**Background**

Many flat owners want floors kept clean between proper cleanings, but will not pay for a robot that maps the home. We need a basic robot vacuum and mop cleaner: a battery-powered floor robot that sweeps, vacuums and wet-wipes in one pass. A simple bump-and-turn pattern is good enough. We plan to sell 60,000 a year.

**Goals**

- Vacuum a path at least 110 mm wide and wipe one at least 150 mm wide.
- Sweep dirt in from at least 30 mm beyond the body.
- Sealed suction of at least 900 Pa.
- Travel at 0.2 m/s or more.
- Run for 30 minutes while drawing no more than 25 W, and recharge overnight, within 8 hours.
- Carry 0.25 kg of water and dust.
- Cross door strips up to 10 mm high.
- Notice furniture by touch at under 5 N.
- Driving forward, stop before a wheel passes a stair edge, whatever the angle of approach.

**Constraints**

- Body no more than 330 mm across, sweeping parts excluded, and 85 mm high, to pass under furniture.
- Dry mass no more than 2.0 kg.
- Works cost about 40 euros.
- Charging from any 5 V USB-C supply, and from our existing dock. The dock's two sprung contacts are 84 mm apart and stand 46 mm behind the robot's nose. They press on a face 8 to 11 mm above the floor.
- Indoor use on hard floors and short carpet, with hair, grit and spilled water.
- The owner must be able to change the battery and clear out tangled hair without opening the body.
- No water may run out while the robot stands still on a soaked cloth.
- IEC 60335-2-2 for the appliance and IEC 62133-2 for the battery.

# The design

## What the floor asks of the robot

The hardest load is a 10 mm door strip met by both wheels at once. With a 65 mm wheel, the weight acts on a lever of √(32.5² − 22.5²) = 23.5 mm. At 2.0 kg dry plus 0.25 kg of payload, each wheel needs 11 N × 23.5 mm = 0.26 N m. Drag adds 1.5 N × 22.5 mm = 0.03 N m, and the sum of 0.29 N m would leave next to nothing of the 0.30 N m at which my drive peaks. So I hold the dry mass to 1.8 kg: 10 N × 23.5 mm = 0.24 N m, or 0.27 N m with drag.

The dock sets the belly near 10 mm above the floor. The stair edge sets the sensors, and the cost aim rules out anything that a simpler part can do.

## Fitting three cleaners into a 300 mm circle

From the nose back come caster, battery, wheels, roller, and a drawer with the dust bin above the water tank. Two side brushes feed the roller. The fan lies near the centre, above the battery's bay.

| Choice | Taken | Alternative | Why it loses |
|---|---|---|---|
| Plan | Round, wheels 2 mm behind centre | Square front, 300 mm each way | Its corners lie 150 × √2 = 212 mm from the turning centre, so it cannot turn beside a wall |
| Last wheel gear | Inside the hollow wheel | Beside the wheel | 12 mm more width puts the motor's tail 28 mm from the centreline, against the 56 mm wide battery |
| Water feed | Felt wicks | Pump | Pump, hose and driver add cost |
| Battery access | Small hatch, pack slid in at a slant | Door as large as the pack | The door's catches would carry the pack |
| Edge sensing | Nose and both flanks | Nose only | At some angles a wheel arrives with the sensor |

## Wheels, gears and grip

Each gear case is also the suspension arm. It hinges 52 mm ahead of the axle and lets the wheel fall 15 mm. A spring pulls the wheel down; standing, the robot's weight holds the arm on its upper stop. A lever switch stops the drives when the robot is lifted.

Four gear stages give 3 × 3 × 2.33 × 3 = 63:1. With the last stage in the wheel, the tyre's middle lies only 1.3 mm outside the middle of the outer bush. That bush carries 10 N × 10.7 / 9.4 = 11 N of the weight, and up to 13 N more from the gear beside it at peak torque: 1.2 MPa on 5 × 4 mm. At peak torque the output teeth carry 300 / 12 = 25 N. That is about 30 MPa on a 4.2 mm face of module 0.5, with a form factor of 0.4; moist PA6 yields at about 40 MPa.

The wheel motors' current limit is 0.40 A. At 0.33 A they would peak at 0.25 N m, too little for a door strip; 0.40 A gives 0.25 × 0.40 / 0.33 = 0.30 N m. The controller switches off a wheel that stalls for 2 s. By then its motor has taken at most 11.1 V × 0.40 A × 2 s = 9 J, which warms some 5 g of winding by about 5 K.

On a square strip, plain tyres would need a friction of 23.5 / 22.5 = 1.0 even before drag. So 24 lugs run straight across the tread, with gaps of 2.9 mm that let the strip's edge in. A lug then stands on the strip's top, where only the drag asks for friction: 1.5 / 10 = 0.15.

| Drive | Needed | Given |
|---|---|---|
| Wheel, level floor | 3 N drag, shared by two: 0.05 N m | 1.9 N mm × 63 × 0.66 = 0.08 N m |
| Wheel, door strip | 0.27 N m with drag | 0.30 N m peak |
| Side brush | about 0.4 N at 68 mm: 0.027 N m | 1.3 N mm × 31.5 × 0.73 = 0.030 N m |
| Roller | about 2 N at 19 mm: 0.038 N m | 11 N mm × 4 × 0.9 = 0.040 N m |
| Fan | 900 Pa | 0.5 × 1.2 × 42.7² = 1,090 Pa |

The drag figures are estimates; where the roller and side brushes meet more, they slow, with peaks of 0.12 and 0.09 N m. The fan's figure takes a 52 mm impeller at 15,700 rpm and a pressure coefficient of 0.5.

## Door strips and stair edges

The bumper strip and rear rims end 13.5 mm above the floor, and their screw heads reach down to 12.0 mm. Behind them the belly's edge, the caster's 28° dome, the roller guard's front bar and the tank's front edge are all ramps.

A nose sensor alone sits 137 mm ahead of centre. With the edge turned 53°, it leads the near wheel by 137.2 cos 53° − (103.7 sin 53° − 2 cos 53°) = 1 mm. So I add a sensor on each flank, 51 mm ahead of the axle and 12 mm outside the tyre. The tyres' outer edges then have at least 59 mm of travel left, and the trailing caster about 31 mm, or about 18 mm while it still points ahead after backing. Stopping takes 0.25 × 0.02 + 0.25² / (2 × 2.5) = 17.5 mm, if the tyres give 2.5 m/s². All three sensors use the same board.

The bumper slides 3.5 mm on two posts. A leaf spring returns it, and two sprung paddles break light barriers. A flank hit swings it about the far post and works the near paddle.

## Dust up, water down

The roller carries two rubber blades and four bristle rows. Air passes from its channel into the bin, up through the filter in the lid, forward to the fan, and out behind the right wheel. Foam closes both joints of the drawer.

The tank is shut except for four wicks and a valve that admits air at 0.4 kPa. The water stands at most 27 mm above the wicks' feet, which is 0.26 kPa, so it cannot open the valve by itself. Water leaves only while the cloth draws it or the tank's air warms.

## A battery that goes in at a slant

Thirty minutes at 25 W is 12.5 Wh. Three 18500 cells hold 11.1 V × 1.8 Ah = 20 Wh in a pack of 56 × 56 × 19 mm. At 48° the pack needs 19 / sin 48° + 2 / tan 48° = 27.4 mm of the 28.4 mm opening. Two fixed tracks then swing it down onto foam. Its middle lies ahead of the hatch, so the floor carries it. Two struts on the hatch stop it sliding back.

## What the main pieces are made of

At 60,000 a year moulds pay for themselves, so nearly every shape is moulded.

| Pieces | Material and process | What it asks of the shape |
|---|---|---|
| Chassis, shell, bumper, housings, drawer, fan | ABS, injection moulded | 0.6° draft on deep walls; faces where the mould halves shut lean 3.5° |
| Roller guard | PA6-GF30, moulded | Stiff 1.6 mm ribs under the roller |
| Wheel gears | Acetal and PA6, moulded | Materials alternate along the train |
| Brush cases, caster, latch | Acetal, moulded | Bearing and sliding faces formed in the piece |
| Button, lenses, bumper window | PC, moulded | Polished faces on the lenses |
| Pinions; axles | Brass, turned and hobbed; steel, turned and milled | Press fits |
| Caster stem | Steel, cold headed | Collar upset from the wire |
| Tyres; brush hubs | TPE over the wheel hub; TPU over the tufts | Keys on the rim; sleeves round the tufts |
| Roller blades | Rubber, compression moulded | Wide foot for bonding |
| Charging pads; leaf spring | Brass; stainless strip, stamped | Bends only |
| Seals, wicks, cloth | Foam, felt, microfibre, die cut | Flat blanks |

For cost, wheels and side brushes share one pinion and one first gear: four and six pieces in each robot. Motors, cells, filter, belt, ball bearing, bushes, pins, switches and screws are bought.

## Leads and plugs

The main board lies over the front with sockets round its edges. Motors have PH plugs, drop switches and bin sensor GH, and battery, switch and charger XH, so none of the latter fits a motor's socket. Leads run in forks on the chassis and fan lid, with slack at the wheel arms and the battery connector. The charger has its own temperature cut-off, and a master switch cuts all drives.

## Building and opening it

Arms, gearboxes, belt drive, fan and drawer are built aside. The chassis takes pads, sensors, caster and bumper, then drives, guide, fan and boards from above. The shell closes it with six screws from below. Roller, guard, brushes and battery go in last, from underneath.

The owner snaps out the hatch for the battery. Two screws free the roller guard, and one frees each side brush.

## Check against the brief

| Target | Verdict |
|---|---|
| Body 330 × 85 mm | Met: 300 × 76 mm |
| Dry mass 2.0 kg | To be tested: 1.8 kg estimated |
| Vacuum 110 mm, wipe 150 mm | Met: 125 mm and about 170 mm |
| Sweep 30 mm outside | Met diagonally ahead: √(92² + 78²) + 68 − 150 = 39 mm. Abreast it is 92 + 68 − 150 = 10 mm; if the buyer needs 30 mm there too, the brushes must move out or grow |
| Suction 900 Pa | To be tested: 1,090 Pa on 11.1 V, but under 900 Pa once the pack sags below 11.1 × √(900 / 1,090) = 10.1 V. If that comes within the 30 min, the fan needs a faster motor |
| Speed 0.2 m/s | Met: 73 rpm × π × 65 mm = 0.25 m/s |
| 30 min within 25 W | Time met: 20 Wh lasts 48 min at 25 W. Draw to be tested: 2.2 A × 11.1 V = 24 W. A freshly charged pack gives 12.6 V, which would make it over 28 W, so the controller pulses the brushed motors down to a mean of 11.1 V, and the fan's driver holds 15,700 rpm, its speed on 11.1 V |
| Recharge in 8 h | To be tested: 1.8 Ah / 0.35 A = 5.1 h, plus the taper, from a 1 A supply |
| Payload 0.25 kg | Met: the tank holds about 200 ml, the bin takes the rest |
| 10 mm door strip | To be tested: 0.30 N m against 0.27 N m with drag, and lugs that hook on the strip in place of a friction of about 1.0; on a rounded edge they may still slip without a run-up, and would then need a softer tyre |
| Touch under 5 N | To be tested: 2 to 3 N estimated |
| Stair edge, forward | Met by geometry; sensor response to be tested |
| Dock and USB-C | Met for the dock: pads 84 mm apart, 46 mm behind the nose, 9.6 mm above the floor; whether it gives 1 A has to be asked. USB-C missed: 12.6 V × 0.35 A = 4.4 W takes about 1 A at 5 V, which not every supply gives. The charger reads at the port what the supply offers and draws no more; at 0.5 A a full charge then takes about 10 h, so will the buyer accept that from weak supplies? If not, a smaller pack of about 1.8 Ah × 8 / 10 = 1.4 Ah has to be worked out, with its running time as it ages; the model doesn't have it |
| Battery and hair | Met for the battery, and with a screwdriver for roller and side brushes; the caster stays in, so hair there must be cut out in place |
| No leak at rest | To be tested, also while the tank warms: its air then swells and pushes water out, and what the soaked cloth can still hold has to be worked out |
| Hair, grit, spilled water | To be tested: felt rings guard the brush gearboxes, but nothing keeps sucked-up water from the paper filter, so the bin needs a trap that isn't in the model yet |
| Standards | To be tested |
| 40 euros | Not costed, and to be priced before release; wicks, shared gears and one common sensor board serve it |

Four weak spots stay open. A full tank tips the weight off the caster and onto the cloth, whose load and drag are still to be calculated. Nothing senses an edge behind the robot, so it could back off a stair onto someone: the controller lets it reverse only straight back, no farther than it needs to turn clear, and by less than its wheel encoders have counted forward since its last turn or lift, with an allowance for wheel slip that is still to be found by test. A pressed bumper partly covers the flank sensors, though the robot then only backs off; the strip's inner edge must be cut back there. The roller does not float, so it follows uneven carpet poorly; if short carpet stays dirty, it needs a floating mount.

The release of the model that follows waits for these, for the bin's trap, for the tests named above, and for the buyer's answers on the side brushes' reach and on the charger's 10 h from weak supplies.

design.py (build123d, millimetres) builds the pieces and their assembly, and ends with product, the parts list, where each made piece names the folder of its shop programs. Its other words: bodies: what moves as one, the first standing still; joins: how the copies of a body hold; joints: a tree, each at 0 in the pose drawn; after: joints that move first; holds_by: the pair that keeps a setting, or hand, or load; flexible: thin and springy; stops: copies that meet at the end of a range; couples: gears, screws, belts and cables; followers: pushed along until they touch; rolls: how it runs on the floor; springs: their two ends; cables: drawn only; order: each copy with the way it comes from, and how far; show: about six seconds of the product at work; comes_out: pulls right out; along: threaded on before the wire is fixed; bends: pressed aside as the other moves; yearly: how many are made in a year; spec: the ratings, loads, sizes and flows of such a product; drives: what moves each axis; tools: tool points with their payload. Part 1 of 5:

FILE: design.py
"""Robot vacuum and mop. It stands on its wheels, nose toward -y; its left side is +x."""

from math import acos, atan2, cos, degrees, hypot, pi, radians, sin, sqrt, tan

from build123d import *


DRAFT = 0.6  # degrees, on all deep walls
SHUT_OFF = 3.5  # degrees, on edges at which the mould's halves shut on each other
CORNER, ROOT = 0.8, 0.5  # radius of inside corners between walls, and at the roots of ribs and bosses
GATE_RELIEF = (5, 0.7)  # width and depth of a groove or dimple in which a gate's vestige stands free
SIDES = (1, -1)  # left, right
PILOT, SMALL_PILOT = 2.3, 1.75  # for thread-forming screws ST2.9 and ST2.2
CLEAR, SMALL_CLEAR = 3.2, 2.4
BOSS, SMALL_BOSS = 6, 4.8
THIN = 1.6  # wall of cases and covers
SPIGOT = (4.4, 1)  # on a boss, to locate what is screwed to it: diameter and height

# Heights above the floor
BELLY, FLOOR = 10, 12  # underside and inside of the chassis
RIM_Z, LEDGE, LEDGE_TOP = 13.5, 16, 18  # white rim, which passes over a 13 mm sill; the chassis' ledge above it
SHOULDER, CEILING, PANEL_Z, HEIGHT = 70, 72.6, 74.5, 76

# Body
R_BUMPER, R_SHELL, R_SEAM, R_LEDGE = 150, 149.6, 147.3, 143.3
R_FRONT_FACE, R_REAR_FACE, R_FRONT_RIM, R_REAR_RIM = 134.3, 136, 138, 136.3
R_TOP, R_PANEL, R_PAN, FRONT_WALL = 147, 139.3, 132, (134.4, 136.7)
BELLY_RAMP = (4, 4)  # round the belly's edge: it rides up on a sill that passes under the bumper
SIDE_X, SIDE_TAB = 141, (-16, 8)  # the shell's tab that shows between bumper and rear wall
BUMPER_END, SHELL_START = -5.5, 6
BUMPER_TRAVEL, BUMPER_PLAY = 3.5, 0.6  # hit on a flank, it swings about the far post, and that flank gives 3
STRIP_END, STRIP_FLAT = -16, 0.3
SHELL_SCREWS, SHELL_SEAT, SCREW_WELL = [(134.8, -5.3), (93, 68.4)], 17.5, 7.5
NOSE_POST, NOSE_WELL, NOSE_POST_D, NOSE_SEAT = (31, -122.3), 4.8, 7.3, 24
FRONT_RIM_SCREW, REAR_RIM_SCREW, RIM_SEAT = (112.2, -88.7), (115.7, 79.7), 14.4
RIM_PEG = (139, 16)
HATCH, HATCH_Y, HATCH_CATCH, HATCH_HOOK_W = (61, 28), -15, 21, 6
CONTACT, CONTACT_SIZE, CONTACT_T, CONTACT_BACK = (42, -104), (15, 16.4), 0.4, 13.5
CONTACT_TAB, CONTACT_FLANGE, CONTACT_FOLD = 4, 1.6, 3.2
HATCH_STOP, HATCH_STRUT, HATCH_STRUT_TOP = (4, 9), (1.4, 6), 24.5  # a stop's size and place from the middle; a strut's web and head
CLIFF_WINDOW, CLIFF_Y = (24, 5), -137.2
# Ahead of each wheel a further cliff sensor looks down through the gap between chassis and bumper strip
CLIFFS, SIDE_CLIFF_ANGLE, SIDE_CLIFF_INSET, SIDE_PANE_W = (0, *SIDES), 69, 0.9, 2.8  # nose, left, right; degrees from the nose
FRONT_WALL_END, FLANGE_NOTCH = -72, (46, 12.4)  # the chassis' front wall and the bumper's flange leave room for them
NOSE_PIP, NOSE_PIP_D, NOSE_PIP_Z = (16, -134.8), 3.4, 14.2
CLIFF_LENS_T, CLIFF_WALL = 1, 1.4  # the wall stands on the lens, between emitter and receiver
WINDOW_SIZE, WINDOW_Z = (124, 14), 51  # dark strip in the bumper
BUTTON_Y, BUTTON_D, BUTTON_Z, BUTTON_PLAY, BUTTON_TRAVEL = -84, 20, 68, 0.5, 0.3
ROCKER, ROCKER_SEAT = (18, 56), 143.5  # y and z of the master switch
VENT_Y, VENT_SIZE, VENT_HEIGHTS = 59, (35, 2.6), (48, 52, 56)  # at the mouth of the fan's exhaust
CHARGE_LAMP, CHARGE_LAMP_D = (27, 26.6), 2  # y and z of its peep hole

# Caster
CASTER_Y, CASTER_WELL, CASTER_D, CASTER_TRAIL = -104.7, 51.5, 46, 6.5
CASTER_WHEEL_D, CASTER_WHEEL_W, CASTER_SEAM, CASTER_POCKET = 25, 23, -3.5, (31, 29)
CASTER_BRIM, CASTER_ROOF, CASTER_SOCKET, CASTER_PIN = 18, 33.8, 45, (3, 35)
CASTER_SKID, CASTER_SLOPE = (9, 3.5), 28  # radius and height of the dome's tip; its flank lifts the nose onto a sill
STEM_D, STEM_SHANK, STEM_COLLAR, STEM_GROOVE = 3.9, 5.5, (7, 1), (3.2, 0.65)
STEM_TOP = CASTER_SOCKET - CASTER_ROOF + 2.3
STEM_GROOVE_Z = CASTER_SOCKET - CASTER_ROOF + 0.2

# Gears
MODULE, SHIFT, BACKLASH, GEAR_FACE, GEAR_LENGTH, GEAR_STEP = 0.5, 0.3, 0.07, 3, 7, 3.5
PINION_TEETH, PINION_LENGTH, PINION_BORE = 12, 4, 2
FIRST_GEAR, SECOND_GEAR, THIRD_GEAR, OUTPUT_TEETH, BRUSH_TEETH = (36, 12), (36, 15), (35, 16), 48, 42
GEAR_PIN, PIN_SEAT, GEAR_BORE, GEAR_SEAT, END_PLAY = 2, 1.98, 2.15, 4.2, 0.15
OUTPUT_LAND = 17  # the output gear's inner face reaches out past its bush, and takes the gate there
PIN_LENGTH, LONG_PIN_LENGTH, PIN_PLAY = 12, 20, 0.2  # the pins stand in blind holes at both ends

# Wheels
WHEEL_X, WHEEL_Y, WHEEL_D, WHEEL_W, TREAD_BLOCKS = 103.7, 2, 65, 23, 24
WHEEL_Z = WHEEL_D / 2
WHEEL_WELL, WELL_X = (27, 71), 103
WHEEL_RIM_R, WHEEL_KEYS = 27.5, 6
AXLE_D, AXLE_JOURNAL, AXLE_LENGTH, AXLE_FLAT, AXLE_FLAT_LENGTH = 5, 4.96, 19.8, 1.8, 5.4
AXLE_KNURL, AXLE_THREAD, AXLE_PITCH, AXLE_THREAD_DEPTH = (4.2, 8.8), 2, 0.4, 5.5


def step(point, distance, angle):
    """The point at that distance and angle from another."""
    return point[0] + distance * cos(radians(angle)), point[1] + distance * sin(radians(angle))


def centres(teeth, other):
    return MODULE * (teeth + other) / 2


# Wheel arm. Its origin is the axle, on the joint of case and cover; X runs back, Y up, Z outward.
ARM_X, ARM_DEPTH, ARM_COVER, ARM_BULGE = 90, 14, 1.5, 10.6
ARM_THIRD = step((0, 0), centres(OUTPUT_TEETH, THIRD_GEAR[1]), 130)
ARM_SECOND = step(ARM_THIRD, centres(THIRD_GEAR[0], SECOND_GEAR[1]), 215)
ARM_FIRST = step(ARM_SECOND, centres(SECOND_GEAR[0], FIRST_GEAR[1]), 140)
ARM_MOTOR_ANGLE = 245
ARM_MOTOR = step(ARM_FIRST, centres(FIRST_GEAR[0], PINION_TEETH), ARM_MOTOR_ANGLE)
ARM_ROOM = [(*ARM_MOTOR, 11.7), (*ARM_SECOND, 10), (*ARM_THIRD, 9.85), (*ARM_FIRST, 10)]
ARM_OUTPUT_ROOM = [(0, 0, 12.9), (*ARM_THIRD, 5.3)]
ARM_GEAR_Z, AXLE_Z, BUSH_Z, BUSH_SEAT = -11.9, 1.2, (1, 10.4), 7.92
ARM_PINS = [(ARM_FIRST, -13.4), (ARM_SECOND, -11.5), (ARM_THIRD, -8)]  # place, and floor of the seat
ARM_SCREWS = [(-48.8, 7.8), (-36, -13.3), (3.2, 18.5)]
ARM_PIVOT, ARM_PEG, ARM_DROP = (-52, -8.5), (-46, 34), 16.5  # degrees: 15 mm at the wheel
PIVOT_Y, PIVOT_Z, PIVOT_D, PIVOT_LENGTH = WHEEL_Y + ARM_PIVOT[0], WHEEL_Z + ARM_PIVOT[1], 4, 24
PIVOT_SLOT = (0.6, 30)  # in the cover: its play along its length, and its angle
PIVOT_END = -ARM_DEPTH - 4.3
ARM_TOP = WHEEL_Z + ARM_THIRD[1] + ARM_ROOM[2][2] + THIN
ARM_REST = step((PIVOT_Y, PIVOT_Z - ARM_ROOM[1][2] - THIN), hypot(ARM_SECOND[0] - ARM_PIVOT[0], ARM_SECOND[1] - ARM_PIVOT[1]),
                degrees(atan2(ARM_SECOND[1] - ARM_PIVOT[1], ARM_SECOND[0] - ARM_PIVOT[0])) - ARM_DROP)  # y and z of the lower stop

# Wheel housing and suspension spring
HOUSING_SEAT, DECK_Z, DECK_T = PIVOT_Z + PIVOT_D / 2 + 0.1, 57.5, 1.8
ARCH_R, ARCH_WALL = WHEEL_D / 2 + 2.3, 1.8
ARCH_TOP = WHEEL_Z + ARCH_R + ARCH_WALL
HOUSING_SCREWS = [(68.5, -56.5), (99, -56.5), (104, 43)]
SPRING_X, SPRING_POST_Y, SPRING_PEG = 84.2, 13, 4
SPRING_Z, SPRING_PEG_Y = WHEEL_Z + ARM_PEG[1], WHEEL_Y + ARM_PEG[0]
WHEEL_SPRING = (6.5, 0.6, SPRING_POST_Y - SPRING_PEG_Y - SPRING_PEG)  # outside, wire, fitted length
PEG_DROPPED = step((PIVOT_Y, PIVOT_Z), hypot(SPRING_PEG_Y - PIVOT_Y, SPRING_Z - PIVOT_Z),
                   degrees(atan2(SPRING_Z - PIVOT_Z, SPRING_PEG_Y - PIVOT_Y)) - ARM_DROP)  # y and z, with the wheel right down

# Wheel-drop switch. The spring's peg presses its lever as the wheel falls. Measured from its holes,
# it changes over at 8.8 +-0.8, which is 12.5 to 14.6 of the wheel's 15 mm; the lower stop spares it the load.
SWITCH_SIZE, SWITCH_HOLES, SWITCH_HOLE_D, SWITCH_TAGS = (19.8, 10.2, 6.4), 9.5, 2.35, (-8.1, -0.7, 8.1)  # tags: common, make, break
SWITCH_FACE, LEVER_FREE, LEVER_PRESSED, SWITCH_HOOK_W = 7.3, 11.5, 7.7, 3.6
DROP_SWITCH, SWITCH_SEAT = (68.3, PEG_DROPPED[0] + SPRING_PEG / 2 + LEVER_PRESSED), DECK_Z + DECK_T + 1.2
SWITCH_Y, SWITCH_Z = DROP_SWITCH[1] - SWITCH_FACE + SWITCH_SIZE[1] / 2, SWITCH_SEAT + SWITCH_SIZE[2] / 2  # its middle

# Motors: can diameter, can length, boss, shaft, shaft length, screw, screw spacing
WHEEL_MOTOR = (24.4, 31, 6.4, 2, 6, 3, 17)
BRUSH_MOTOR = (24.4, 18.5, 6.2, 2, 6.4, 2, 17)
ROLLER_MOTOR = (27.7, 38, 10, 2.3, 10.2, 2.5, 16)
FAN_MOTOR = (28, 12, 8, 3, 8, 2, 16)
# Knurled ends of shafts and pins: rise on the diameter, and length. Each is drawn smooth at its mean size
PINION_KNURL, PULLEY_KNURL, IMPELLER_KNURL, CASTER_KNURL = (0.02, PINION_LENGTH), (0.06, 6), (0.04, 4), (0.06, 2.5)

# Side brushes
BRUSH, BRUSH_TURN, BRUSH_ARMS = (92, -78), {1: -86, -1: -89}, 3
DISH, DISH_R, DISH_RING, DISH_Z = (86, -73), 29, 14.8, 13.6
DISH_WALL, BOX_SEAT = 2.4, 16.5  # a ring on the dish's back carries the gearbox
BRUSH_HUB_D, SLEEVE_D, SLEEVE_R, SLEEVE_Z, SLEEVE_DIP = 23, 5.6, 27, 5.2, 7.5
BRUSH_SEAT, BRUSH_SQUARE, BRUSH_SQUARE_Z, BRUSH_WAIST, BRUSH_HUB_TOP = 5.9, 5.5, 7.5, 9.5, 13
TUFT_LENGTH, TUFT_ROOT = 41.5, (3.8, 7)
# Brush gearbox. Its origin is under the output gear; X runs toward the motor.
BOX_Z, BOX_ANGLE, BOX_HEIGHT, BOX_R, BOX_JOURNAL = LEDGE_TOP, {1: 188, -1: -8}, 13.6, 11.6, 8.5
BOX_SECOND = centres(BRUSH_TEETH, FIRST_GEAR[1])
BOX_FIRST = BOX_SECOND + centres(*FIRST_GEAR)
BOX_MOTOR = BOX_FIRST + centres(FIRST_GEAR[0], PINION_TEETH)
BOX_GEAR_Z, BOX_EAR_Z = 9, BOX_HEIGHT - 2
BOX_PINS = [((BOX_SECOND, 0), 0.6), ((BOX_FIRST, 0), 2.3)]  # place, and floor of the seat
BOX_EARS, BOX_SCREWS = [(33, 17.5), (33, -17.5)], [(18, 15), (18, -15)]

# Main roller, guard and channel
ROLLER_Y, ROLLER_R, CORE_R, CORE_HALF = 32, 19, 13, 62.5
ROLLER_Z = ROLLER_R  # the blades just wipe the floor
BRISTLE_R = ROLLER_R + 1  # the floor bends the bristles by 1, and by the 0.3 that the tyres give
CORE_BORE, CORE_GROOVE, CAP_FLANGE, ROLLER_SQUARE = 20, 1.5, 1.5, 4
CHEVRON = [(0, -32), (21, -21), (42, 6), (CORE_HALF, 26)]  # x and angle of a row
BLADE_FRONT = [(0, -9.4), (21, -7.9), (42, -2.6), (CORE_HALF, 1.9)]
BLADE_BACK = [(0, -4.4), (21, -0.8), (42, 5.2), (CORE_HALF, 9.2)]
BLADE_ROOT = 7.8  # from the axis; the blade's corners end there
BLADE_FOOT_R, BLADE_LIP = 14.2, 1.1  # a thin lip on a wide foot; it folds under about 1 N
GUARD_X, GUARD_Y, GUARD_EAR, GUARD_SCREW, GUARD_Z = 80.7, (10.8, 57.7), (55, 76, 70.4), (68, 65), 5
OPENING, RIB_X, RIB_T = (127, 31), 21, 1.6
ROW_ANGLES, BRISTLE_PITCH, BRISTLE_FAN, BRISTLE_HOLE = (47, 140, 227, 320), 5, (4.8, 3.6), 2.5
BRISTLE_XS = [RIB_X + way * (3.4 + BRISTLE_PITCH * k) for way, count in ((-1, 4), (1, 8)) for k in range(count)]  # clear of the guard's ribs
GUARD_HOOK_Y, GUARD_CATCH, SCRAPER, SCRAPER_Y = (11.6, 16.4), 22, (124, 6.5, 1), 52
CHANNEL_X, CHANNEL_R, GUARD_BACK = (-69.5, 64.5), 20.5, FLOOR + 2
IDLER, IDLER_X, IDLER_JOURNAL = (11, 9), -65, 5

# Belt drive. Its origin is on the roller's axis, on the motor's face; X runs back, Y up, Z outward.
BELT_X, BELT_CENTRES, BELT_PITCH, BELT_TEETH, BELT_WIDTH, BELT_Z = 66.2, 38, 1.5, (12, 48), 3, 6.75
BELT_ROOM, BELT_DEPTH, BELT_TAKE_UP, BEARING_SEAT = [(0, 0, 12.5), (0, BELT_CENTRES, 11)], 11.2, 0.8, 15.92
BELT_SCREWS, BELT_FOOT, BELT_FOOT_Y = [(0, 17), (9.6, 27), (-9.6, 27)], (19.5, 6.3), 11
PULLEY_R = [teeth * BELT_PITCH / pi / 2 - 0.23 for teeth in BELT_TEETH]

# Fan. Its origin is on the motor's face.
FAN, FAN_Z, FAN_HEIGHT, FAN_EARS = (-6, -6), 45, 12.6, [(-38, 0), (44, 0)]
SPIRAL = [(-19.5, 20.5), (-28.2, 0.8, 28.5), (0.8, -28.2, 29), (31.4, 2.4, 30.6), (-0.8, 34.6, 32.2)]
EXHAUST = [(-44, 34.6), (-74, 64), (-95, 67), (-126, 90), (-150, 46), (-80, 46), (-50, 20.5)]
THROAT, EXHAUST_R = (-36, 27.5), 146.5  # it ends 0.6 short of the shell, as the fan floats on its grommets
FAN_LUGS = [((-26.3, -18), (-21, -14.4)), ((18.8, -26.5), (15, -21.2)), ((33.5, 14.5), (26.8, 11.6)),
            ((-68.5, 31), (-65, 35.5)), ((-106, 80), (-109.5, 75.5))]  # screw and root
FAN_SCREWS, DUCT_W, DUCT_END, DUCT_HEIGHT = [screw for screw, _ in FAN_LUGS], 60, 57.6, 8.8
IMPELLER_D, IMPELLER_Z, IMPELLER_EYE, VANES, VANE_HEIGHT, DISC_T = 52, 3.9, 26, 9, 5.5, 1.2
GROMMET_LIP, GROMMET_SLEEVE = 1.7, (3, 4, 5)
DUCT_GASKET, DUCT_GASKET_Z = (64, 11, 2), 63.2  # foam, squeezed to 1.4

# Cartridge: water tank below, dust bin above
TANK_Y, TANK_CORNERS, TANK_R = 83.4, [(91.5, 83.4), (105.4, 96.3), (105.4, 101.8)], 139
TANK_CENTRE = TANK_CORNERS[2][1] - sqrt(TANK_R ** 2 - TANK_CORNERS[2][0] ** 2)
TANK_Z, TANK_FLOOR, TANK_TOP, BIN_TOP, LID_Z, LID_TOP, BIN_WALL = 4.2, 6.6, 30, 57, 58, 69.5, 1.8
LID_SEAL, LID_CATCH, LID_CATCH_W = 1.5, (75.5, 47.5), 8  # foam; x and z of the lid's catches
BIN_X, BIN_Y, BIN_Z = 59.6, 56.4, 14.5
BAY_X, BAY_Y, BAY_WING, BAY_WALL, BAY_LEAD = 60, 54.9, 80.7, 2.4, (5, 7)
INLET, INLET_Z, OUTLET, OUTLET_Z = (90, 12), 32, (54, 6.4), 62.8
FILTER, FILTER_Z, FILTER_SEAL, FILTER_TAB = (88, 42, 10), 47, 1.05, (18, 12)
GASKET_BEAD, GASKET_T, GASKET_Z = 3, 3, 45.8  # foam, squeezed to 2
FILTER_Y = BIN_Y + 4.5 + FILTER[1] / 2
LATCH_Y, LATCH_SIZE, LATCH_FLOOR, LATCH_Z, LATCH_TRAVEL = 134.5, (18, 20), 52, 64.5, 2.8
CATCH_Y, CATCH_WALL, FINGER_NOTCH = 131.4, 2, 26  # the upright face in the shell that the latch bears on, and the notch behind it
LATCH_SPRING = (7, 0.5, LATCH_Z - LATCH_FLOOR)
FILL, FILL_D, TANK_VENT, TANK_VENT_D = (75, 21), 10, (-75, 24), 3.8  # x and z
WICKS, WICK = [(x, 108) for x in (-48, -16, 16, 48)], (5, 5)
TAPES, TAPE = [(x, 108) for x in range(-64, 65, 32)], (14, 25, 0.6)
PULL_SLOT, PULL_SLOT_Y = (16, 4.4), 144.3
PAD_Y, PAD_FLAT, PAD_R, PAD_CORNER, PAD_BORDER, PAD_T, PILE_T = (83.8, 140.3), 27, 66, 10, 3.5, 2, 1
PAD_FOLD, PAD_SLOPE, PAD_BEND_R = 94.3, 30, 2  # tank and pad rise ahead of this line, to ride over a door strip
BIN_MAGNET, MAGNET_SIZE, BIN_SENSOR = (-51.5, 74.5), (10, 5), (-74, 75.5)

# Bumper paddles and springs
PADDLE, PADDLE_Z, PADDLE_HUB, PADDLE_PIN = (45, -122), 23.5, 7, 5.2
PADDLE_NOSE, PADDLE_NOSE_R, PADDLE_SEAT = step((0, 0), 145.45, -65), 2, (16, 1)
PADDLE_SPRING = (5, 0.3, 13)
BARRIER, BARRIER_EARS, BARRIER_Z = (37.7, -103), 9, 18.5  # its beam lies 2 behind the jaws' tips; the flag cuts it at 7.5 degrees
BARRIER_EAR, BARRIER_PEG = ((BARRIER[0], BARRIER[1] + way * BARRIER_EARS) for way in SIDES)
LEAF_Y, LEAF_Z, LEAF_W, LEAF_T, LEAF_R, LEAF_SCREW_Y = -132.8, 37.5, 4, 0.3, 1.2, -124
LEAF_HALF, LEAF_WING, LEAF_ANGLE, LEAF_TAB = 23, 27, 12.5, 8
LEAF_SEAT = LEAF_Z + LEAF_W / 2 + 2 + LEAF_R

# Battery and boards
# The pack slides in through the hatch at a slant, and the guide's two tracks swing it down onto its foam
BATTERY, BATTERY_Y, BATTERY_TAB, BATTERY_PAD, BATTERY_PAD_Y = (56, 56, 19), -43, (16, 0.3), (48, 24, 2), -50
BATTERY_Z = FLOOR + BATTERY_PAD[2] - 0.5  # the guide presses the pack into its foam
BATTERY_REAR, CELL_R, CELL_Z = BATTERY_Y + BATTERY[1] / 2, BATTERY[2] / 2, BATTERY_Z + BATTERY[2] / 2
SWING, SWING_ANGLE, BATTERY_RAMP = (-37, -2), 48, (4, 1.1)  # y and z of the line that it swings about; run and rise behind the hatch's front edge
TRACK_X, TRACK_T, TRACK_PLAY, TRACK_ENDS, TRACK_FOOT = 24, 2, 0.1, (-73, -12), 26.5
TRACK_R = [hypot(y - SWING[0], CELL_Z - SWING[1]) + CELL_R + TRACK_PLAY for y in (BATTERY_REAR - BATTERY[1] + CELL_R, BATTERY_REAR - CELL_R)]
GUIDE_SCREW, GUIDE_Z, GUIDE_T, GUIDE_BAR = (37.8, -50), SWING[1] + TRACK_R[0], 1.8, (8, 2.4)
CONNECTOR, CONNECTOR_Y = (23, 10.5, 6.4), -7.7  # the pack's plug and socket lie behind it, on the hatch
BOARD_T = 1.6
MAIN_BOARD, MAIN_Y, MAIN_Z, MAIN_SCREWS = (104, 68), -82, 56, [(21, -108), (40, -58)]
POWER_BOARD = [(121.5, 10), (144, 10), (144, 26), (138.5, 46), (131, 63), (112, 63), (112, 49), (118.5, 49), (121.5, 46, -3)]
POWER_Z, USB_Y = 24, 18
POWER_SCREWS, USB_OPENING = [(125.5, 14), (134, 41.5)], (13, 7)
CLIFF_BOARD, CLIFF_Z, CLIFF_SCREW_X, CLIFF_PAIR_X = (40, 8.4), 25, 16.3, 3
BUMPER_BOARD, BUMPER_BOARD_Y, BUMPER_BOARD_Z = (40, 20), -129.5, 45
HOOD, HOOD_FINS, HOOD_PEG, HOOD_PEG_D = (34, 1.6, 10), (0, 6.9, 12.3), (12.3, 1.2), 1.5  # its roof; x of its fins; a peg, on the board
TACT_HEIGHT = 5
MAIN_SIDE, MAIN_REAR, MAIN_FRONT = MAIN_BOARD[0] / 2, MAIN_Y + MAIN_BOARD[1] / 2, MAIN_Y - MAIN_BOARD[1] / 2
SOCKETS = {  # of the main board: x and y of the mouth, and the angle that it faces
    **{name: (x, MAIN_REAR, 90) for name, x in (("left wheel", 27), ("roller", 13), ("fan", 2), ("bin", -12), ("right wheel", -27))},
    **{name: (x, MAIN_FRONT, 270) for name, x in (("cliff", 9.5), ("dock", 0), ("bumper", -10.5))},
    **{f"{hand} {name}": (side * MAIN_SIDE, y, 90 - 90 * side) for side, hand in zip(SIDES, ("left", "right"))
       for name, y in (("drop", -55), ("brush", -92), ("barrier", -106))},
    "charger": (MAIN_SIDE, -70, 0), "switch": (-MAIN_SIDE, -70, 180), "battery": (-MAIN_SIDE, -80.5, 180)}
POWER_SOCKET, CLIFF_SOCKET_X, BUMPER_SOCKET_X = (125.5, 24), 9, -10.5
SIDE_CLIFF_SOCKET = (34, -112)  # upright, on the main board

# Forks that the leads lie in
SIDE_FORK, ROLLER_FORK, BIN_FORK, BATTERY_FORK = (115, -50, 48), (20, -16, 65.5), (-46, 21.5, 65), (-58, -8, 52)
WHEEL_PLUG = step((WHEEL_Y + ARM_MOTOR[0], WHEEL_Z + ARM_MOTOR[1]), 9.6, ARM_MOTOR_ANGLE - 90)  # y and z

UP = (Align.CENTER, Align.CENTER, Align.MIN)
CUT = Mode.SUBTRACT


# Sketches and features that many pieces share

def level(z):
    return Plane.XY.offset(z)


def pair(*points):
    """Each point on the left and on the right."""
    return [(side * x, y) for side in SIDES for x, y in points]


def on_circle(r, x=None, y=None):
    """The point of a circle about the origin: ahead at that x, or to the left at that y."""
    return (x, -sqrt(r * r - x * x)) if y is None else (sqrt(r * r - y * y), y)


def slab(x0, x1, y0, y1, z=0, r=0):
    with BuildSketch(level(z)) as sketch:
        with Locations(((x0 + x1) / 2, (y0 + y1) / 2)):
            RectangleRounded(abs(x1 - x0), abs(y1 - y0), r) if r else Rectangle(abs(x1 - x0), abs(y1 - y0))
    return sketch.sketch


def pads(points, w, h, z=0, r=0):
    with BuildSketch(level(z)) as sketch:
        with Locations(*points):
            RectangleRounded(w, h, r) if r else Rectangle(w, h)
    return sketch.sketch


def discs(points, d, z=0):
    with BuildSketch(level(z)) as sketch:
        with Locations(*points):
            Circle(d / 2)
    return sketch.sketch


def shape(points, on=0, inset=0):
    """A closed outline on a plane or at a height. A point (x, y, r) is reached by an arc, anticlockwise if r > 0."""
    edges = [(a[:2], b[:2], b[2] if len(b) > 2 else 0) for a, b in zip(points, [*points[1:], points[0]])]
    if sum(a[0] * b[1] - a[1] * b[0] for a, b, _ in edges) < 0:
        edges = [(b, a, -r) for a, b, r in edges[::-1]]
    with BuildSketch(on if isinstance(on, Plane) else level(on)) as sketch:
        with BuildLine():
            for a, b, r in edges:
                RadiusArc(a, b, -r) if r else Line(a, b)
        make_face()
        if inset:
            offset(amount=-inset, kind=Kind.TANGENT)
    return sketch.sketch


def symmetric(half, front=None, rear=None):
    """An outline from its left half, listed front to rear; front and rear: the radii that close it."""
    radii = [p[2:] for p in half[1:]] + [(rear,) if rear else ()]
    right = [(-p[0], p[1], *r) for p, r in zip(half, radii)][::-1]
    return [(*half[0], *((front,) if front else ())), *half[1:], *right]


def section(points):
    """A profile of radius and height, to revolve about z."""
    return shape(points, Plane.XZ)


def wrap(circles, grow=0, z=0):
    """The outline of a band round circles (x, y, r), listed anticlockwise."""
    spans = []
    for a, b in zip(circles, [*circles[1:], circles[0]]):
        normal = degrees(atan2(b[1] - a[1], b[0] - a[0]) - acos((a[2] - b[2]) / hypot(b[0] - a[0], b[1] - a[1])))
        spans.append((a, b, normal))
    with BuildSketch(level(z)) as sketch:
        with BuildLine():
            for (a, b, normal), (_, _, following) in zip(spans, [*spans[1:], spans[0]]):
                Line(step(a, a[2] + grow, normal), step(b, b[2] + grow, normal))
                CenterArc(b[:2], b[2] + grow, normal, (following - normal) % 360)
        make_face()
    return sketch.sketch


def slot(plane, w, h):
    with BuildSketch(plane) as sketch:
        SlotOverall(w, h)
    return sketch.sketch


def across(y, z, x=0):
    """The upright plane that faces the nose."""
    return Plane((x, y, z), x_dir=(1, 0, 0), z_dir=(0, -1, 0))


def beside(x, y=0, z=0):
    """The upright plane that faces left; its own axes are y and z."""
    return Plane((x, y, z), x_dir=(0, 1, 0), z_dir=(1, 0, 0))


def hang(sketch, depth, taper=DRAFT, mode=Mode.ADD):
    """Extrudes a level sketch downward, narrowing by its draft."""
    raised = extrude(sketch, amount=depth, taper=taper, mode=Mode.PRIVATE)
    add(raised.mirror(level(sketch.faces()[0].center().Z)), mode=mode)


def lean(height):
    """What a drafted wall gives way over that height."""
    return abs(height) * tan(radians(DRAFT))


def inside_corners(part, *heights):
    """The edges at which two faces meet in a sharp hollow; with heights, the level ones that lie there."""
    sides, corners = {}, ShapeList()
    for face in part.faces():
        for edge in face.edges():
            if not heights or any(all(abs((edge @ t).Z - z) < 0.01 for t in (0, 0.5, 1)) for z in heights):
                normal = face.normal_at(edge @ 0.5)
                if edge in sides and sides[edge].cross(normal).dot(edge % 0.5) > 0.3:
                    corners.append(edge)
                sides[edge] = normal
    return corners


def boss(points, d, root, tip, foot=0):
    """Drafted posts, d across at the tip; foot: the radius at their root."""
    wide, narrow, way = d / 2 + lean(tip - root), d / 2, 1 if tip > root else -1
    if foot:
        flare = [(wide + foot, root), (wide - lean(foot), root + way * foot, -way * 1.02 * foot)]
        post = revolve(section([(0, root), *flare, (narrow, tip), (0, tip)]), mode=Mode.PRIVATE)
        with Locations(*points):
            add(post)
    else:
        with Locations(*[(x, y, min(root, tip)) for x, y in points]):
            Cone(*((wide, narrow) if tip > root else (narrow, wide)), abs(tip - root), align=UP)


def rib(sketch, height, taper=DRAFT, foot=ROOT):
    """Drafted ribs with a radius round their root; they hang from the sketch if the height is negative."""
    z = sketch.faces()[0].center().Z
    with BuildPart() as ribs:
        extrude(sketch, amount=abs(height), taper=taper)
        extrude(slab(-R_BUMPER, R_BUMPER, -R_BUMPER, R_BUMPER, z), amount=-1)
        fillet(inside_corners(ribs, z), foot)
        split(bisect_by=level(z))
    add(ribs.part if height > 0 else ribs.part.mirror(level(z)))


def bore(points, d, mouth, end, lead=0.3, draft=True, mode=CUT):
    """Cored holes, d across behind a lead-in at the mouth."""
    way = 1 if end > mouth else -1
    entry = [(d / 2 + lead, mouth), (d / 2, mouth + way * lead)] if lead else [(d / 2, mouth)]
    core = revolve(section([(0, mouth), *entry, (d / 2 - draft * lean(end - mouth), end), (0, end)]), mode=Mode.PRIVATE)
    with Locations(*points):
        add(core, mode=mode)


def holes(points, d, z0, z1, mode=CUT):
    """Plain holes through a wall."""
    extrude(discs(points, d, z0), amount=z1 - z0, mode=mode)


def snap_hook(face, way, root, catch, ramp=0, t=1.3):
    """The outline of a snap arm. Its barb points that way from the face; with a ramp under it, a pull frees it."""
    top = catch + ramp
    return [(face + way * x, z) for x, z in ((-t, root), (0, root), (0.1, catch), (0.8, top), (0.8, top + 0.4), (-0.1, top + 2), (0.3 - t, top + 2))]


def taper_of(hook, y, width):
    """A bar along x whose sides lean in from a hook's root: the snap arm and the steel under its barb are both cut from it."""
    root, top = hook[0][1], hook[-1][1]
    half, give = width / 2, (top - root) * tan(radians(SHUT_OFF))
    with BuildPart() as bar:
        extrude(shape([(y - half, root), (y + half, root), (y + half - give, top), (y - half + give, top)], beside(0)), amount=R_BUMPER, both=True)
    return bar.part


def snap_arm(hook, y, width):
    """A snap arm of that outline, which tapers from that width at its root."""
    with BuildPart() as arm:
        extrude(shape(hook, across(y, 0)), amount=width, both=True)
        add(taper_of(hook, y, width), mode=Mode.INTERSECT)
    return arm.part


def fork(x, y, z, root, gap, turn=0):
    """A post whose slot holds leads that run along y at that height."""
    with BuildPart() as post:
        extrude(pads([(0, 0)], gap + 3.6 + 2 * lean(z - root), 1.4 + 2 * lean(z + 3 - root), root), amount=z + 3 - root, taper=DRAFT)
        hang(pads([(0, 0)], gap, 4, z + 3), 5.8, mode=CUT)
    return Location((x, y, 0), (0, 0, turn)) * post.part


def gear_outline(teeth, z=0):
    """Involute teeth of 20 degrees, one on the x axis; pinions are shifted out, wheels in."""
    shift, pressure = SHIFT if teeth < 17 else -SHIFT, radians(20)
    pitch = MODULE * teeth / 2
    base, tip, root = pitch * cos(pressure), pitch + MODULE * (1 + shift), pitch - MODULE * (1.25 - shift)
    thickness = MODULE * (pi / 2 + 2 * shift * tan(pressure)) - BACKLASH

    def flank(k, hand, r):
        roll = acos(min(base / r, 1))
        half = thickness / (2 * pitch) + tan(pressure) - pressure - tan(roll) + roll
        return step((0, 0), r, 360 * k / teeth + hand * degrees(half))

    radii, edges = (root, (max(root, base) + tip) / 2 - 0.1, tip), []
    for k in range(teeth):
        edges += [Edge.make_three_point_arc(*[flank(k, -1, r) for r in radii]), Edge.make_line(flank(k, -1, tip), flank(k, 1, tip)),
                  Edge.make_three_point_arc(*[flank(k, 1, r) for r in radii[::-1]]), Edge.make_line(flank(k, 1, root), flank(k + 1, -1, root))]
    return level(z) * Face(Wire(edges))


def meshed(wheel, wheel_turn, wheel_teeth, pinion, pinion_teeth):
    """The angle at which a pinion's teeth fall between those of its wheel."""
    line = degrees(atan2(pinion[1] - wheel[1], pinion[0] - wheel[0]))
    return line + 180 + ((line - wheel_turn) * wheel_teeth + 180) / pinion_teeth


def in_box(side, x, y):
    """A point of a brush gearbox, in the robot's plan."""
    return step(step((side * BRUSH[0], BRUSH[1]), x, BOX_ANGLE[side]), y, BOX_ANGLE[side] + 90)


def in_fan(points):
    return [(FAN[0] + x, FAN[1] + y) for x, y in points]


def cliff_seat(side, inset=SIDE_CLIFF_INSET):
    """The place of a cliff sensor in plan. On a flank its x points forward, and its eyes lie that far inside the middle of its lens."""
    angle = side * SIDE_CLIFF_ANGLE
    return Pos(*step((0, 0), -CLIFF_Y - abs(side) * inset, angle - 90)) * Rot(0, 0, angle - 180 if side > 0 else angle)


def on_cliff(side, x):
    """A point along a cliff board, in the robot's plan."""
    return tuple((cliff_seat(side) * Pos(x, 0)).position)[:2]


CLIFF_SCREWS = [on_cliff(side, way * CLIFF_SCREW_X) for side in CLIFFS for way in SIDES]


# Body

def bay_edge(gap):
    """The chassis' rear edge on the left: a function for its point at a given x, then its inner corner."""
    (x0, y0), (x1, y1) = TANK_CORNERS[:2]
    return lambda x: (x, y0 - gap + (x - x0) * (y1 - y0) / (x1 - x0)), (x0, y0 - gap)


def guard_outline(z, grow=0):
    inner, outer, end = GUARD_EAR
    half = [(GUARD_X, GUARD_Y[0]), (GUARD_X, GUARD_Y[1]), (outer, GUARD_Y[1]), (outer, end), (inner, end), (inner, GUARD_Y[1])]
    with BuildSketch(level(z)) as sketch:
        add(shape(symmetric(half), inset=-grow))
        fillet([v for v in sketch.vertices() if v.Y > end - 1], 5 + grow)
        fillet([v for v in sketch.vertices() if abs(v.X) > GUARD_X - 0.1], 1 + grow)
        fillet([v for v in sketch.vertices() if abs(v.X) < inner + 0.1 and v.Y < end - 8], 3.5 - grow)
    return sketch.sketch


def channel(wall):
    """The roller's channel, round in front and square toward the bin; with a wall, its outside."""
    r = CHANNEL_R + wall
    with BuildPart() as hood:
        extrude(slab(CHANNEL_X[0] - wall, CHANNEL_X[1] + 0.75 * wall, ROLLER_Y - r, ROLLER_Y + CHANNEL_R + 0.8 * wall, FLOOR),
                amount=ROLLER_Z + r - FLOOR, taper=DRAFT)
        fillet(hood.edges().group_by(Axis.Z)[-1].sort_by(Axis.Y)[0], r - 0.3)
        if not wall:
            fillet([edge for edge in hood.edges() if edge.center().Z > FLOOR and (abs(edge.center().X) > CORE_HALF or edge.center().Y > ROLLER_Y + r - 1)], CORNER)
    return hood.part


def dish(side, lift):
    """The hollow under a side brush; lifted, its back."""
    with BuildPart() as bowl:
        for share, height in ((0, BELLY - 0.01), (0.3, BELLY + 1.7), (1, DISH_Z)):
            with BuildSketch(level(height + lift)):
                with Locations((side * (DISH[0] + share * (BRUSH[0] - DISH[0])), DISH[1] + share * (BRUSH[1] - DISH[1]))):
                    Circle(DISH_R + share * (DISH_RING + 0.6 - DISH_R) + lift / 2)
        loft()
        if lift:
            hang(discs([(side * DISH[0], DISH[1])], 2 * DISH_R + lift, BELLY - 0.01 + lift), 1, taper=-DRAFT)
    return bowl.part


def belly_ramp(face, y0, y1):
    """What is taken off the belly's edge at that radius, and off the feet of the posts that stand there."""
    run, rise = BELLY_RAMP
    with BuildPart() as wedge:
        revolve(section([(face - run - 0.1, BELLY), (face + 2, BELLY), (face + 2, BELLY + rise), (face - 0.1, BELLY + rise)]))
        extrude(slab(-160, 160, y0, y1), amount=LEDGE, mode=Mode.INTERSECT)
    return wedge.part


def chassis_pan():
    """Floor, the ledge that the white rim lies under, front wall, and the backs of the underside's hollows."""
    edge, corner = bay_edge(0.3)
    inner, outer = FRONT_WALL
    with BuildPart() as pan:
        hang(shape(symmetric([on_circle(R_FRONT_FACE, y=-12), (SIDE_X, -7), (SIDE_X, 2.4), on_circle(R_REAR_FACE, y=2.4),
                              (*edge(100.4), R_REAR_FACE), corner], front=R_FRONT_FACE), LEDGE), LEDGE - BELLY, taper=4)
        extrude(shape(symmetric([on_circle(R_LEDGE, y=SIDE_TAB[0] - 2), (SIDE_X - 1.3, SIDE_TAB[0] - 2), (SIDE_X, -7), (SIDE_X, SIDE_TAB[1] + 1),
                                 on_circle(R_LEDGE, y=SIDE_TAB[1] + 1), (*edge(105.8), R_LEDGE), corner], front=R_LEDGE), LEDGE),
                amount=LEDGE_TOP - LEDGE)
        revolve(section([(0, FLOOR), (R_PAN - 2.6, FLOOR), (R_PAN - 0.03, FLOOR + 2.6), (R_PAN, LEDGE_TOP), (0, LEDGE_TOP)]), mode=CUT)
        fillet(inside_corners(pan, FLOOR, FLOOR + 2.6), 2 * CORNER)
        # The front wall is open at the nose, and ends ahead of the side cliff sensors
        revolve(section([(outer + ROOT, LEDGE_TOP), (outer - lean(ROOT), LEDGE_TOP + ROOT, -1.02 * ROOT), (outer - 0.55, CEILING),
                         (inner + 0.55, CEILING), (inner + lean(CORNER), LEDGE_TOP + CORNER), (inner - CORNER, LEDGE_TOP, -1.02 * CORNER)]))
        hang(slab(-160, 160, FRONT_WALL_END, 160, CEILING), CEILING - LEDGE_TOP, mode=CUT)
        hang(slab(-71, 71, -160, -90, CEILING), CEILING - LEDGE_TOP, mode=CUT)
        with BuildSketch(level(LEDGE)):  # room for the bumper's bosses to move back and inward
            add(pads(pair((FRONT_RIM_SCREW[0] + 1.5, FRONT_RIM_SCREW[1] + 0.5)), 13, 14, 0, 2))
            Circle(outer + 0.1, mode=CUT)
        extrude(amount=LEDGE_TOP + ROOT - LEDGE, mode=CUT)
        for side in SIDES:
            add(dish(side, DISH_WALL) & Solid.make_cylinder(R_PAN + 1, HEIGHT))
        boss(pair(BRUSH), BOX_SEAT, DISH_Z + DISH_WALL, BOX_Z, ROOT)
        boss([(0, CASTER_Y)], CASTER_WELL + 3.5, FLOOR, CASTER_ROOF + 2, CORNER)
        boss([(0, CASTER_Y)], 8, CASTER_ROOF + 2, CASTER_SOCKET, CORNER)
        extrude(pads(pair(CONTACT), 24, 26, FLOOR, 2), amount=CONTACT_BACK - FLOOR)
        boss(pair(SHELL_SCREWS[0]), SCREW_WELL + 3.2, FLOOR, SHELL_SEAT + 2)
        boss(pair(SHELL_SCREWS[1]), SCREW_WELL + 3.2, FLOOR, SHELL_SEAT + 2, ROOT)
        boss(pair(NOSE_POST), NOSE_POST_D, FLOOR, NOSE_SEAT + 2, ROOT)
        boss(pair(REAR_RIM_SCREW), BOSS - 0.2, LEDGE_TOP, LEDGE + 10, ROOT)
        boss([NOSE_PIP], NOSE_PIP_D, LEDGE, NOSE_PIP_Z)
    return pan.part


def chassis_rear():
    """Roller channel with the idler's pocket, and the walls of the cartridge bay."""
    edge, corner = bay_edge(0.3)
    wing, roof = edge(104), ROLLER_Z + CHANNEL_R + 2
    lead_x, lead_y = BAY_LEAD
    rail = [(BAY_Y - 1, FLOOR), (TANK_Y - 0.8, FLOOR), (TANK_Y - 0.8 - lead_y, BIN_Z), (BAY_Y - 1, BIN_Z)]
    wall = symmetric([(BAY_X + BAY_WALL, BAY_Y - BAY_WALL), (BAY_X + BAY_WALL, BAY_WING - lead_y - 0.8),
                      (BAY_X + lead_x + 1.3, BAY_WING - BAY_WALL), (90.3, BAY_WING - BAY_WALL),
                      (wing[0] + 1.9, wing[1] - 2.1), (wing[0] + 0.3, wing[1] - 0.3),
                      (89.4, BAY_WING), (BAY_X + lead_x, BAY_WING), (BAY_X, BAY_WING - lead_y), (BAY_X, BAY_Y)])
    with BuildPart() as rear:
        rib(shape(wall, GUARD_BACK, inset=lean(4)), 1, taper=0)  # the walls' roots, on the guard's back and on the floor
        extrude(guard_outline(GUARD_BACK, 2.3), amount=1, mode=Mode.INTERSECT)
        rib(shape(wall, FLOOR, inset=lean(2)), 1, taper=0)
        extrude(Pos(0, -0.4) * shape(symmetric([corner, edge(110)]), FLOOR), amount=1, mode=CUT)
        rib(guard_outline(FLOOR, 2.3), GUARD_BACK - FLOOR, taper=0)
        extrude(shape(wall, FLOOR), amount=CEILING - FLOOR, taper=0.55)
        add(channel(2))
        fillet(inside_corners(rear, roof).sort_by(Axis.Y)[0], CORNER)
        roots = inside_corners(rear, GUARD_BACK)
        fillet([roots.sort_by(Axis.Y)[0], roots.sort_by(Axis.X)[0]], ROOT)  # the channel's front wall and idler end
        rib(slab(-GUARD_X - 1.2, CHANNEL_X[0], ROLLER_Y - 7.8, ROLLER_Y + 7.8, GUARD_BACK), ROLLER_Z + 7.6 - GUARD_BACK)
        extrude(pads(pair((105, 93)), 10, 14, FLOOR), amount=LEDGE - FLOOR, mode=CUT)  # the white rim lies under the walls' ends
        for side in SIDES:  # rails under the bin, with a ramp to lead it in
            extrude(shape(rail, beside(side * 45)), amount=1, both=True)
        rib(pads(in_fan(pair((22, 54.5))), 1.8, 10, roof), FAN_Z + FAN_HEIGHT - roof)  # ribs under the duct
        extrude(pads(pair((GUARD_X + 1.2, sum(GUARD_HOOK_Y) / 2)), 2, 7, GUARD_BACK), amount=GUARD_CATCH - GUARD_BACK, taper=DRAFT)
        boss(pair(GUARD_SCREW), BOSS, GUARD_BACK, FLOOR + 10, ROOT)
        # Air passes from the channel to the bin, and from the bin to the duct
        extrude(slot(across(BAY_Y + 1, INLET_Z), *INLET), amount=4, mode=CUT)
        extrude(slot(across(BAY_Y + 1, OUTLET_Z, FAN[0]), *OUTLET), amount=4, mode=CUT)
    return rear.part

def chassis_ribs():
    """Cradles and stops of the wheel arms, battery pocket, hatch catches, paddle pivots, spring seats, board posts and lead forks."""
    seat = (PADDLE[0] + PADDLE_SEAT[0], PADDLE[1] + PADDLE_SEAT[1] + PADDLE_SPRING[2])
    hub_foot, hub_top, slot_top = PADDLE_Z - PADDLE_HUB / 2, PADDLE_Z + PADDLE_HUB / 2 + 0.2, BUMPER_BOARD_Z + 12
    cradle = [(-2.1, 0), (0, -2.1, 2.1), (2.1, 0, 2.1), (2.15, 1.6), (2.6, 2.1), (-2.6, 2.1), (-2.15, 1.6)]
    with BuildPart() as ribs:
        extrude(pads(pair((ARM_X - ARM_DEPTH - 3.3, PIVOT_Y), (ARM_X + ARM_COVER + 3.3, PIVOT_Y)), 5.8, 10, FLOOR),
                amount=HOUSING_SEAT - FLOOR, taper=DRAFT)
        for side in SIDES:  # the cradles are closed at both ends of the pin
            middle = side * (ARM_X + PIVOT_END + PIVOT_LENGTH / 2)
            extrude(shape(cradle, beside(middle, PIVOT_Y, PIVOT_Z + 0.1)), amount=PIVOT_LENGTH / 2 + 0.4, both=True, mode=CUT)
        extrude(pads(pair((ARM_X - 4, ARM_REST[0])), 6, 2.4, FLOOR), amount=ARM_REST[1] - FLOOR, taper=DRAFT)
        extrude(pads(pair((HATCH[0] / 2 + 1.1, HATCH_Y)), 1.8, 5.4, FLOOR), amount=HATCH_CATCH - FLOOR, taper=DRAFT)
        rib(pads(pair((BATTERY[0] / 2 + 1.1, BATTERY_Y - 6)), 1.6, 28, FLOOR, 0.7), 15)  # their round ends lead the pack in
        rib(pads(pair((13, BATTERY_Y - BATTERY[1] / 2 - 1.1)), 12, 1.6, FLOOR), 15)
        extrude(pads(pair((TRACK_X, HATCH_Y + HATCH[1] / 2 + 3.2)), 2.2, 6, FLOOR), amount=HATCH_STRUT_TOP - FLOOR, taper=DRAFT)  # back the hatch's struts
        boss(pair(PADDLE), PADDLE_PIN + 3, FLOOR, hub_foot)
        boss(pair(PADDLE), PADDLE_PIN, hub_foot, hub_top)
        bore(pair(PADDLE), SMALL_PILOT, hub_top, FLOOR + 1.5)
        rib(pads(pair((seat[0], seat[1] - 0.3)), 8.8, 4.2, FLOOR), PADDLE_Z + 3 - FLOOR)
        hang(pads(pair((seat[0], seat[1] - 2)), 5.5, 4.06, PADDLE_Z + 3), 3.1 + PADDLE_SPRING[0] / 2, mode=CUT)
        extrude(pads(pair((BUMPER_BOARD[0] / 2 + 0.5, BUMPER_BOARD_Y - 0.6)), 5, 5.8, FLOOR), amount=slot_top - FLOOR, taper=DRAFT)
        hang(pads([(0, BUMPER_BOARD_Y - BOARD_T / 2)], BUMPER_BOARD[0] + 0.3, BOARD_T + 0.26, slot_top), slot_top - BUMPER_BOARD_Z, mode=CUT)
        extrude(pads(pair((LEAF_TAB / 2 + 0.95, LEAF_SCREW_Y)), 1.8, 6, CASTER_ROOF + 2), amount=LEAF_SEAT - CASTER_ROOF - 0.4, taper=DRAFT)  # clock the leaf
        for side in CLIFFS:
            extrude(cliff_seat(side) * pads([(0, 0)], CLIFF_WALL, CLIFF_WINDOW[1], LEDGE_TOP), amount=CLIFF_Z - LEDGE_TOP - 0.1, taper=DRAFT)
        add(fork(*BATTERY_FORK, FLOOR, 5.4))
        for side in SIDES:
            add(fork(side * SIDE_FORK[0], *SIDE_FORK[1:], FLOOR, 6.4 if side > 0 else 2))
    return ribs.part


def chassis_bosses():
    located = [(pair(*HOUSING_SCREWS[::2]), FLOOR, HOUSING_SEAT), (pair(GUIDE_SCREW), FLOOR, GUIDE_Z),
               ([(BELT_X + BELT_FOOT[1], ROLLER_Y + way * BELT_FOOT[0]) for way in SIDES], GUARD_BACK, ROLLER_Z + BELT_FOOT_Y)]
    large = [(pair(HOUSING_SCREWS[1]), FLOOR, HOUSING_SEAT), (in_fan(FAN_EARS), FLOOR, FAN_Z - GROMMET_LIP), (pair(*MAIN_SCREWS), FLOOR, MAIN_Z),
             ([in_box(side, *ear) for side in SIDES for ear in BOX_EARS], FLOOR, BOX_Z + BOX_EAR_Z)]
    small = [(POWER_SCREWS[:1], FLOOR, POWER_Z), (POWER_SCREWS[1:], LEDGE_TOP, POWER_Z), (CLIFF_SCREWS, LEDGE_TOP, CLIFF_Z),
             (pair(BARRIER_EAR), FLOOR, BARRIER_Z),
             ([(0, LEAF_SCREW_Y)], CASTER_ROOF + 1, LEAF_SEAT)]
    with BuildPart() as bosses:
        for group, d, pilot, depth in ((large, BOSS - 0.2, PILOT, 12), (small, SMALL_BOSS, SMALL_PILOT, 7)):
            for points, foot, top in group:
                boss(points, d, foot, top, ROOT)
                bore(points, pilot, top, max(top - depth, foot + 0.5))
        for points, foot, top in located:
            boss(points, BOSS - 0.2, foot, top, ROOT)
            boss(points, SPIGOT[0], top, top + SPIGOT[1])
            bore(points, PILOT, top + SPIGOT[1], top - 11)
        web = [(a + b) / 2 for a, b in zip(GUIDE_SCREW, MAIN_SCREWS[1])]  # ties the guide's tall bosses to those of the main board
        extrude(pads(pair(web), 2, 4.4, FLOOR), amount=GUIDE_Z - FLOOR - 1, taper=DRAFT)
        boss(pair(BARRIER_PEG), SMALL_BOSS - 0.8, FLOOR, BARRIER_Z)
        boss(pair(BARRIER_PEG), SMALL_CLEAR - 0.15, BARRIER_Z, BARRIER_Z + THIN)
    return bosses.part


def drive_notch():
    """Where the roller's drive end passes through the channel's wall."""
    with BuildPart() as notch:
        extrude(slab(CHANNEL_X[1] - 2, BELT_X + 1, ROLLER_Y - 5.1, ROLLER_Y + 5.1, FLOOR), amount=ROLLER_Z + 4.5 - FLOOR, taper=SHUT_OFF)
    return notch.part


def hatch_reliefs():
    """Inside the opening's front edge, the ramp that the battery slides over; in its rear edge, room for the vestige of the hatch's gate."""
    (run, rise), half = BATTERY_RAMP, BATTERY[0] / 2 + 1
    front, rear = HATCH_Y - HATCH[1] / 2 - 0.2, HATCH_Y + HATCH[1] / 2
    with BuildPart() as reliefs:
        hang(slab(-half, half, front - run - 1, front + 1, FLOOR), rise, taper=SHUT_OFF)
        extrude(shape([(front, FLOOR - rise), (front - run, FLOOR), (front - run - 2, FLOOR), (front - run - 2, BELLY), (front, BELLY)], beside(0)),
                amount=half + 1, both=True, mode=CUT)
        hang(slab(-GATE_RELIEF[0] / 2, GATE_RELIEF[0] / 2, rear, rear + 0.2 + GATE_RELIEF[1], FLOOR), 1.3, taper=SHUT_OFF)
    return reliefs.part


def chassis_hollows():
    """All that is sunk into the underside, or passes through the floor."""
    grow, pane = Mode.ADD, (CLIFF_WINDOW[0] - CLIFF_WALL) / 2 - 2
    with BuildPart() as nose:
        for side in SIDES:
            add(dish(side, 0))
        with BuildSketch(level(DISH_Z)):
            with Locations(*pair(BRUSH)):
                Circle(DISH_RING)
                Circle(DISH_RING - 1.2, mode=CUT)
        extrude(amount=0.7)
        holes(pair(BRUSH), BOX_JOURNAL + 4, DISH_Z, BOX_Z, grow)
        bore([(0, CASTER_Y)], CASTER_WELL, BELLY, CASTER_ROOF, lead=0.5, mode=grow)
        fillet(nose.edges().group_by(Axis.Z)[-1], CORNER)
        bore([(0, CASTER_Y)], STEM_D + 0.4, CASTER_ROOF, CASTER_SOCKET, mode=grow)
        for side in CLIFFS:
            extrude(cliff_seat(side, 0) * pads([(0, 0)], *CLIFF_WINDOW, LEDGE, 0.5), amount=CLIFF_LENS_T)
            panes = pads(pair(((pane + CLIFF_WALL) / 2, 0)), pane, SIDE_PANE_W if side else CLIFF_WINDOW[1] - 1.2, LEDGE, 0.5)
            extrude(cliff_seat(side) * panes, amount=LEDGE_TOP - LEDGE)
    with BuildPart() as contacts:
        with BuildSketch(level(BELLY)):
            with Locations(*pair(CONTACT)):
                RectangleRounded(20.4, 22.4, 2.2)
                RectangleRounded(18.3, 20.3, 1.2, mode=CUT)
                RectangleRounded(16.3, 18.3, 0.5)
                Rectangle(CONTACT_SIZE[0] - 4 * CONTACT_T, CONTACT_SIZE[1] - 0.4, mode=CUT)
        extrude(amount=1.4)
        slots = [(CONTACT[0] + way * (CONTACT_SIZE[0] / 2 - 0.2), CONTACT[1]) for way in SIDES]
        extrude(pads(pair(*slots), 1.2, CONTACT_TAB + 0.3, BELLY + 1), amount=CONTACT_BACK - BELLY - 1)
    with BuildPart() as roller:
        extrude(slab(-GUARD_X + 0.9, CHANNEL_X[0] + 1, ROLLER_Y - 5.8, ROLLER_Y + 5.8, FLOOR),
                amount=ROLLER_Z + IDLER[0] / 2 + 0.1 - FLOOR, taper=DRAFT)
        fillet(roller.edges() - roller.edges().group_by(Axis.Z)[0], ROOT)
        extrude(guard_outline(BELLY, 0.4), amount=FLOOR - BELLY)
        add(channel(0))
        add(drive_notch())
        extrude(slab(BELT_X - 0.15, GUARD_X - 1.3, ROLLER_Y - 14.4, ROLLER_Y + 14.4, FLOOR), amount=GUARD_BACK - FLOOR)
        extrude(pads(pair((GUARD_X - 1.3, sum(GUARD_HOOK_Y) / 2)), 3, 5.4, FLOOR), amount=GUARD_BACK - FLOOR)
        bore(pair(GUARD_SCREW), PILOT, FLOOR, FLOOR + 8.6, mode=grow)
    with BuildPart() as wells:
        extrude(pads(pair((WELL_X, WHEEL_Y)), *WHEEL_WELL, BELLY, 3), amount=FLOOR - BELLY)
        extrude(pads([(0, HATCH_Y)], HATCH[0] + 0.4, HATCH[1] + 0.4, BELLY, 3.2), amount=FLOOR - BELLY)
        add(hatch_reliefs())
        bore(pair(*SHELL_SCREWS), SCREW_WELL, BELLY, SHELL_SEAT, mode=grow)
        holes(pair(*SHELL_SCREWS), CLEAR, SHELL_SEAT, SHELL_SEAT + 2, grow)
        bore(pair(NOSE_POST), NOSE_WELL, BELLY, NOSE_SEAT, lead=0.15, mode=grow)
        holes(pair(NOSE_POST), SMALL_CLEAR, NOSE_SEAT, NOSE_SEAT + 2, grow)
        bore(pair(REAR_RIM_SCREW), PILOT, LEDGE, LEDGE + 8.7, mode=grow)
        holes(pair(RIM_PEG), 3, LEDGE, LEDGE_TOP, grow)
    return [*nose.solids(), *contacts.solids(), *roller.solids(), *wells.solids()]


def make_chassis():
    stop, reach = HATCH_STOP
    with BuildPart() as chassis:
        add(chassis_pan())
        add(chassis_rear())
        add(chassis_ribs())
        add(chassis_bosses())
        # The hatch's stops stand at its ends, and the battery passes between them
        extrude(pads(pair(*[(HATCH[0] / 2 + 0.2, HATCH_Y + way * reach) for way in SIDES]), stop, stop, FLOOR), amount=1.4)
        for face, y0, y1 in ((R_FRONT_FACE, -160, -13), (R_REAR_FACE, 3.5, 160)):
            add(belly_ramp(face, y0, y1), mode=CUT)
        add(chassis_hollows(), mode=CUT)
    return chassis.part


def hatch_hook(side):
    return snap_hook(side * HATCH[0] / 2, side, 2, HATCH_CATCH - BELLY - 0.1, ramp=0.7)


def make_hatch():
    (web, head), front = HATCH_STRUT, BATTERY_REAR - HATCH_Y + 0.1
    with BuildPart() as hatch:
        extrude(pads([(0, 0)], *HATCH, 0, 3), amount=2)
        chamfer(hatch.edges().group_by(Axis.Z)[0], 0.3)
        for side in SIDES:  # snap hooks
            add(snap_arm(hatch_hook(side), 0, HATCH_HOOK_W))
        with BuildSketch(level(2)):  # struts between the battery and two posts of the chassis keep it home, and spare the hooks
            add(pads(pair((TRACK_X, (front + HATCH[1] / 2) / 2)), web, HATCH[1] / 2 - front))
            add(pads(pair((TRACK_X, front + web / 2)), head, web))
        extrude(amount=HATCH_STRUT_TOP - FLOOR, taper=DRAFT)
    return hatch.part


def rocker_seat(depth):
    """The recess of a 21 x 15 rocker switch, with its panel cut-out."""
    with BuildPart() as seat:
        with BuildSketch(beside(-ROCKER_SEAT, *ROCKER)):
            Rectangle(15.6, 21.6)
        extrude(amount=-depth, taper=-1)
        with BuildSketch(beside(-ROCKER_SEAT, *ROCKER)):
            Rectangle(12.9, 19.2)
        extrude(amount=4)
    return seat.part
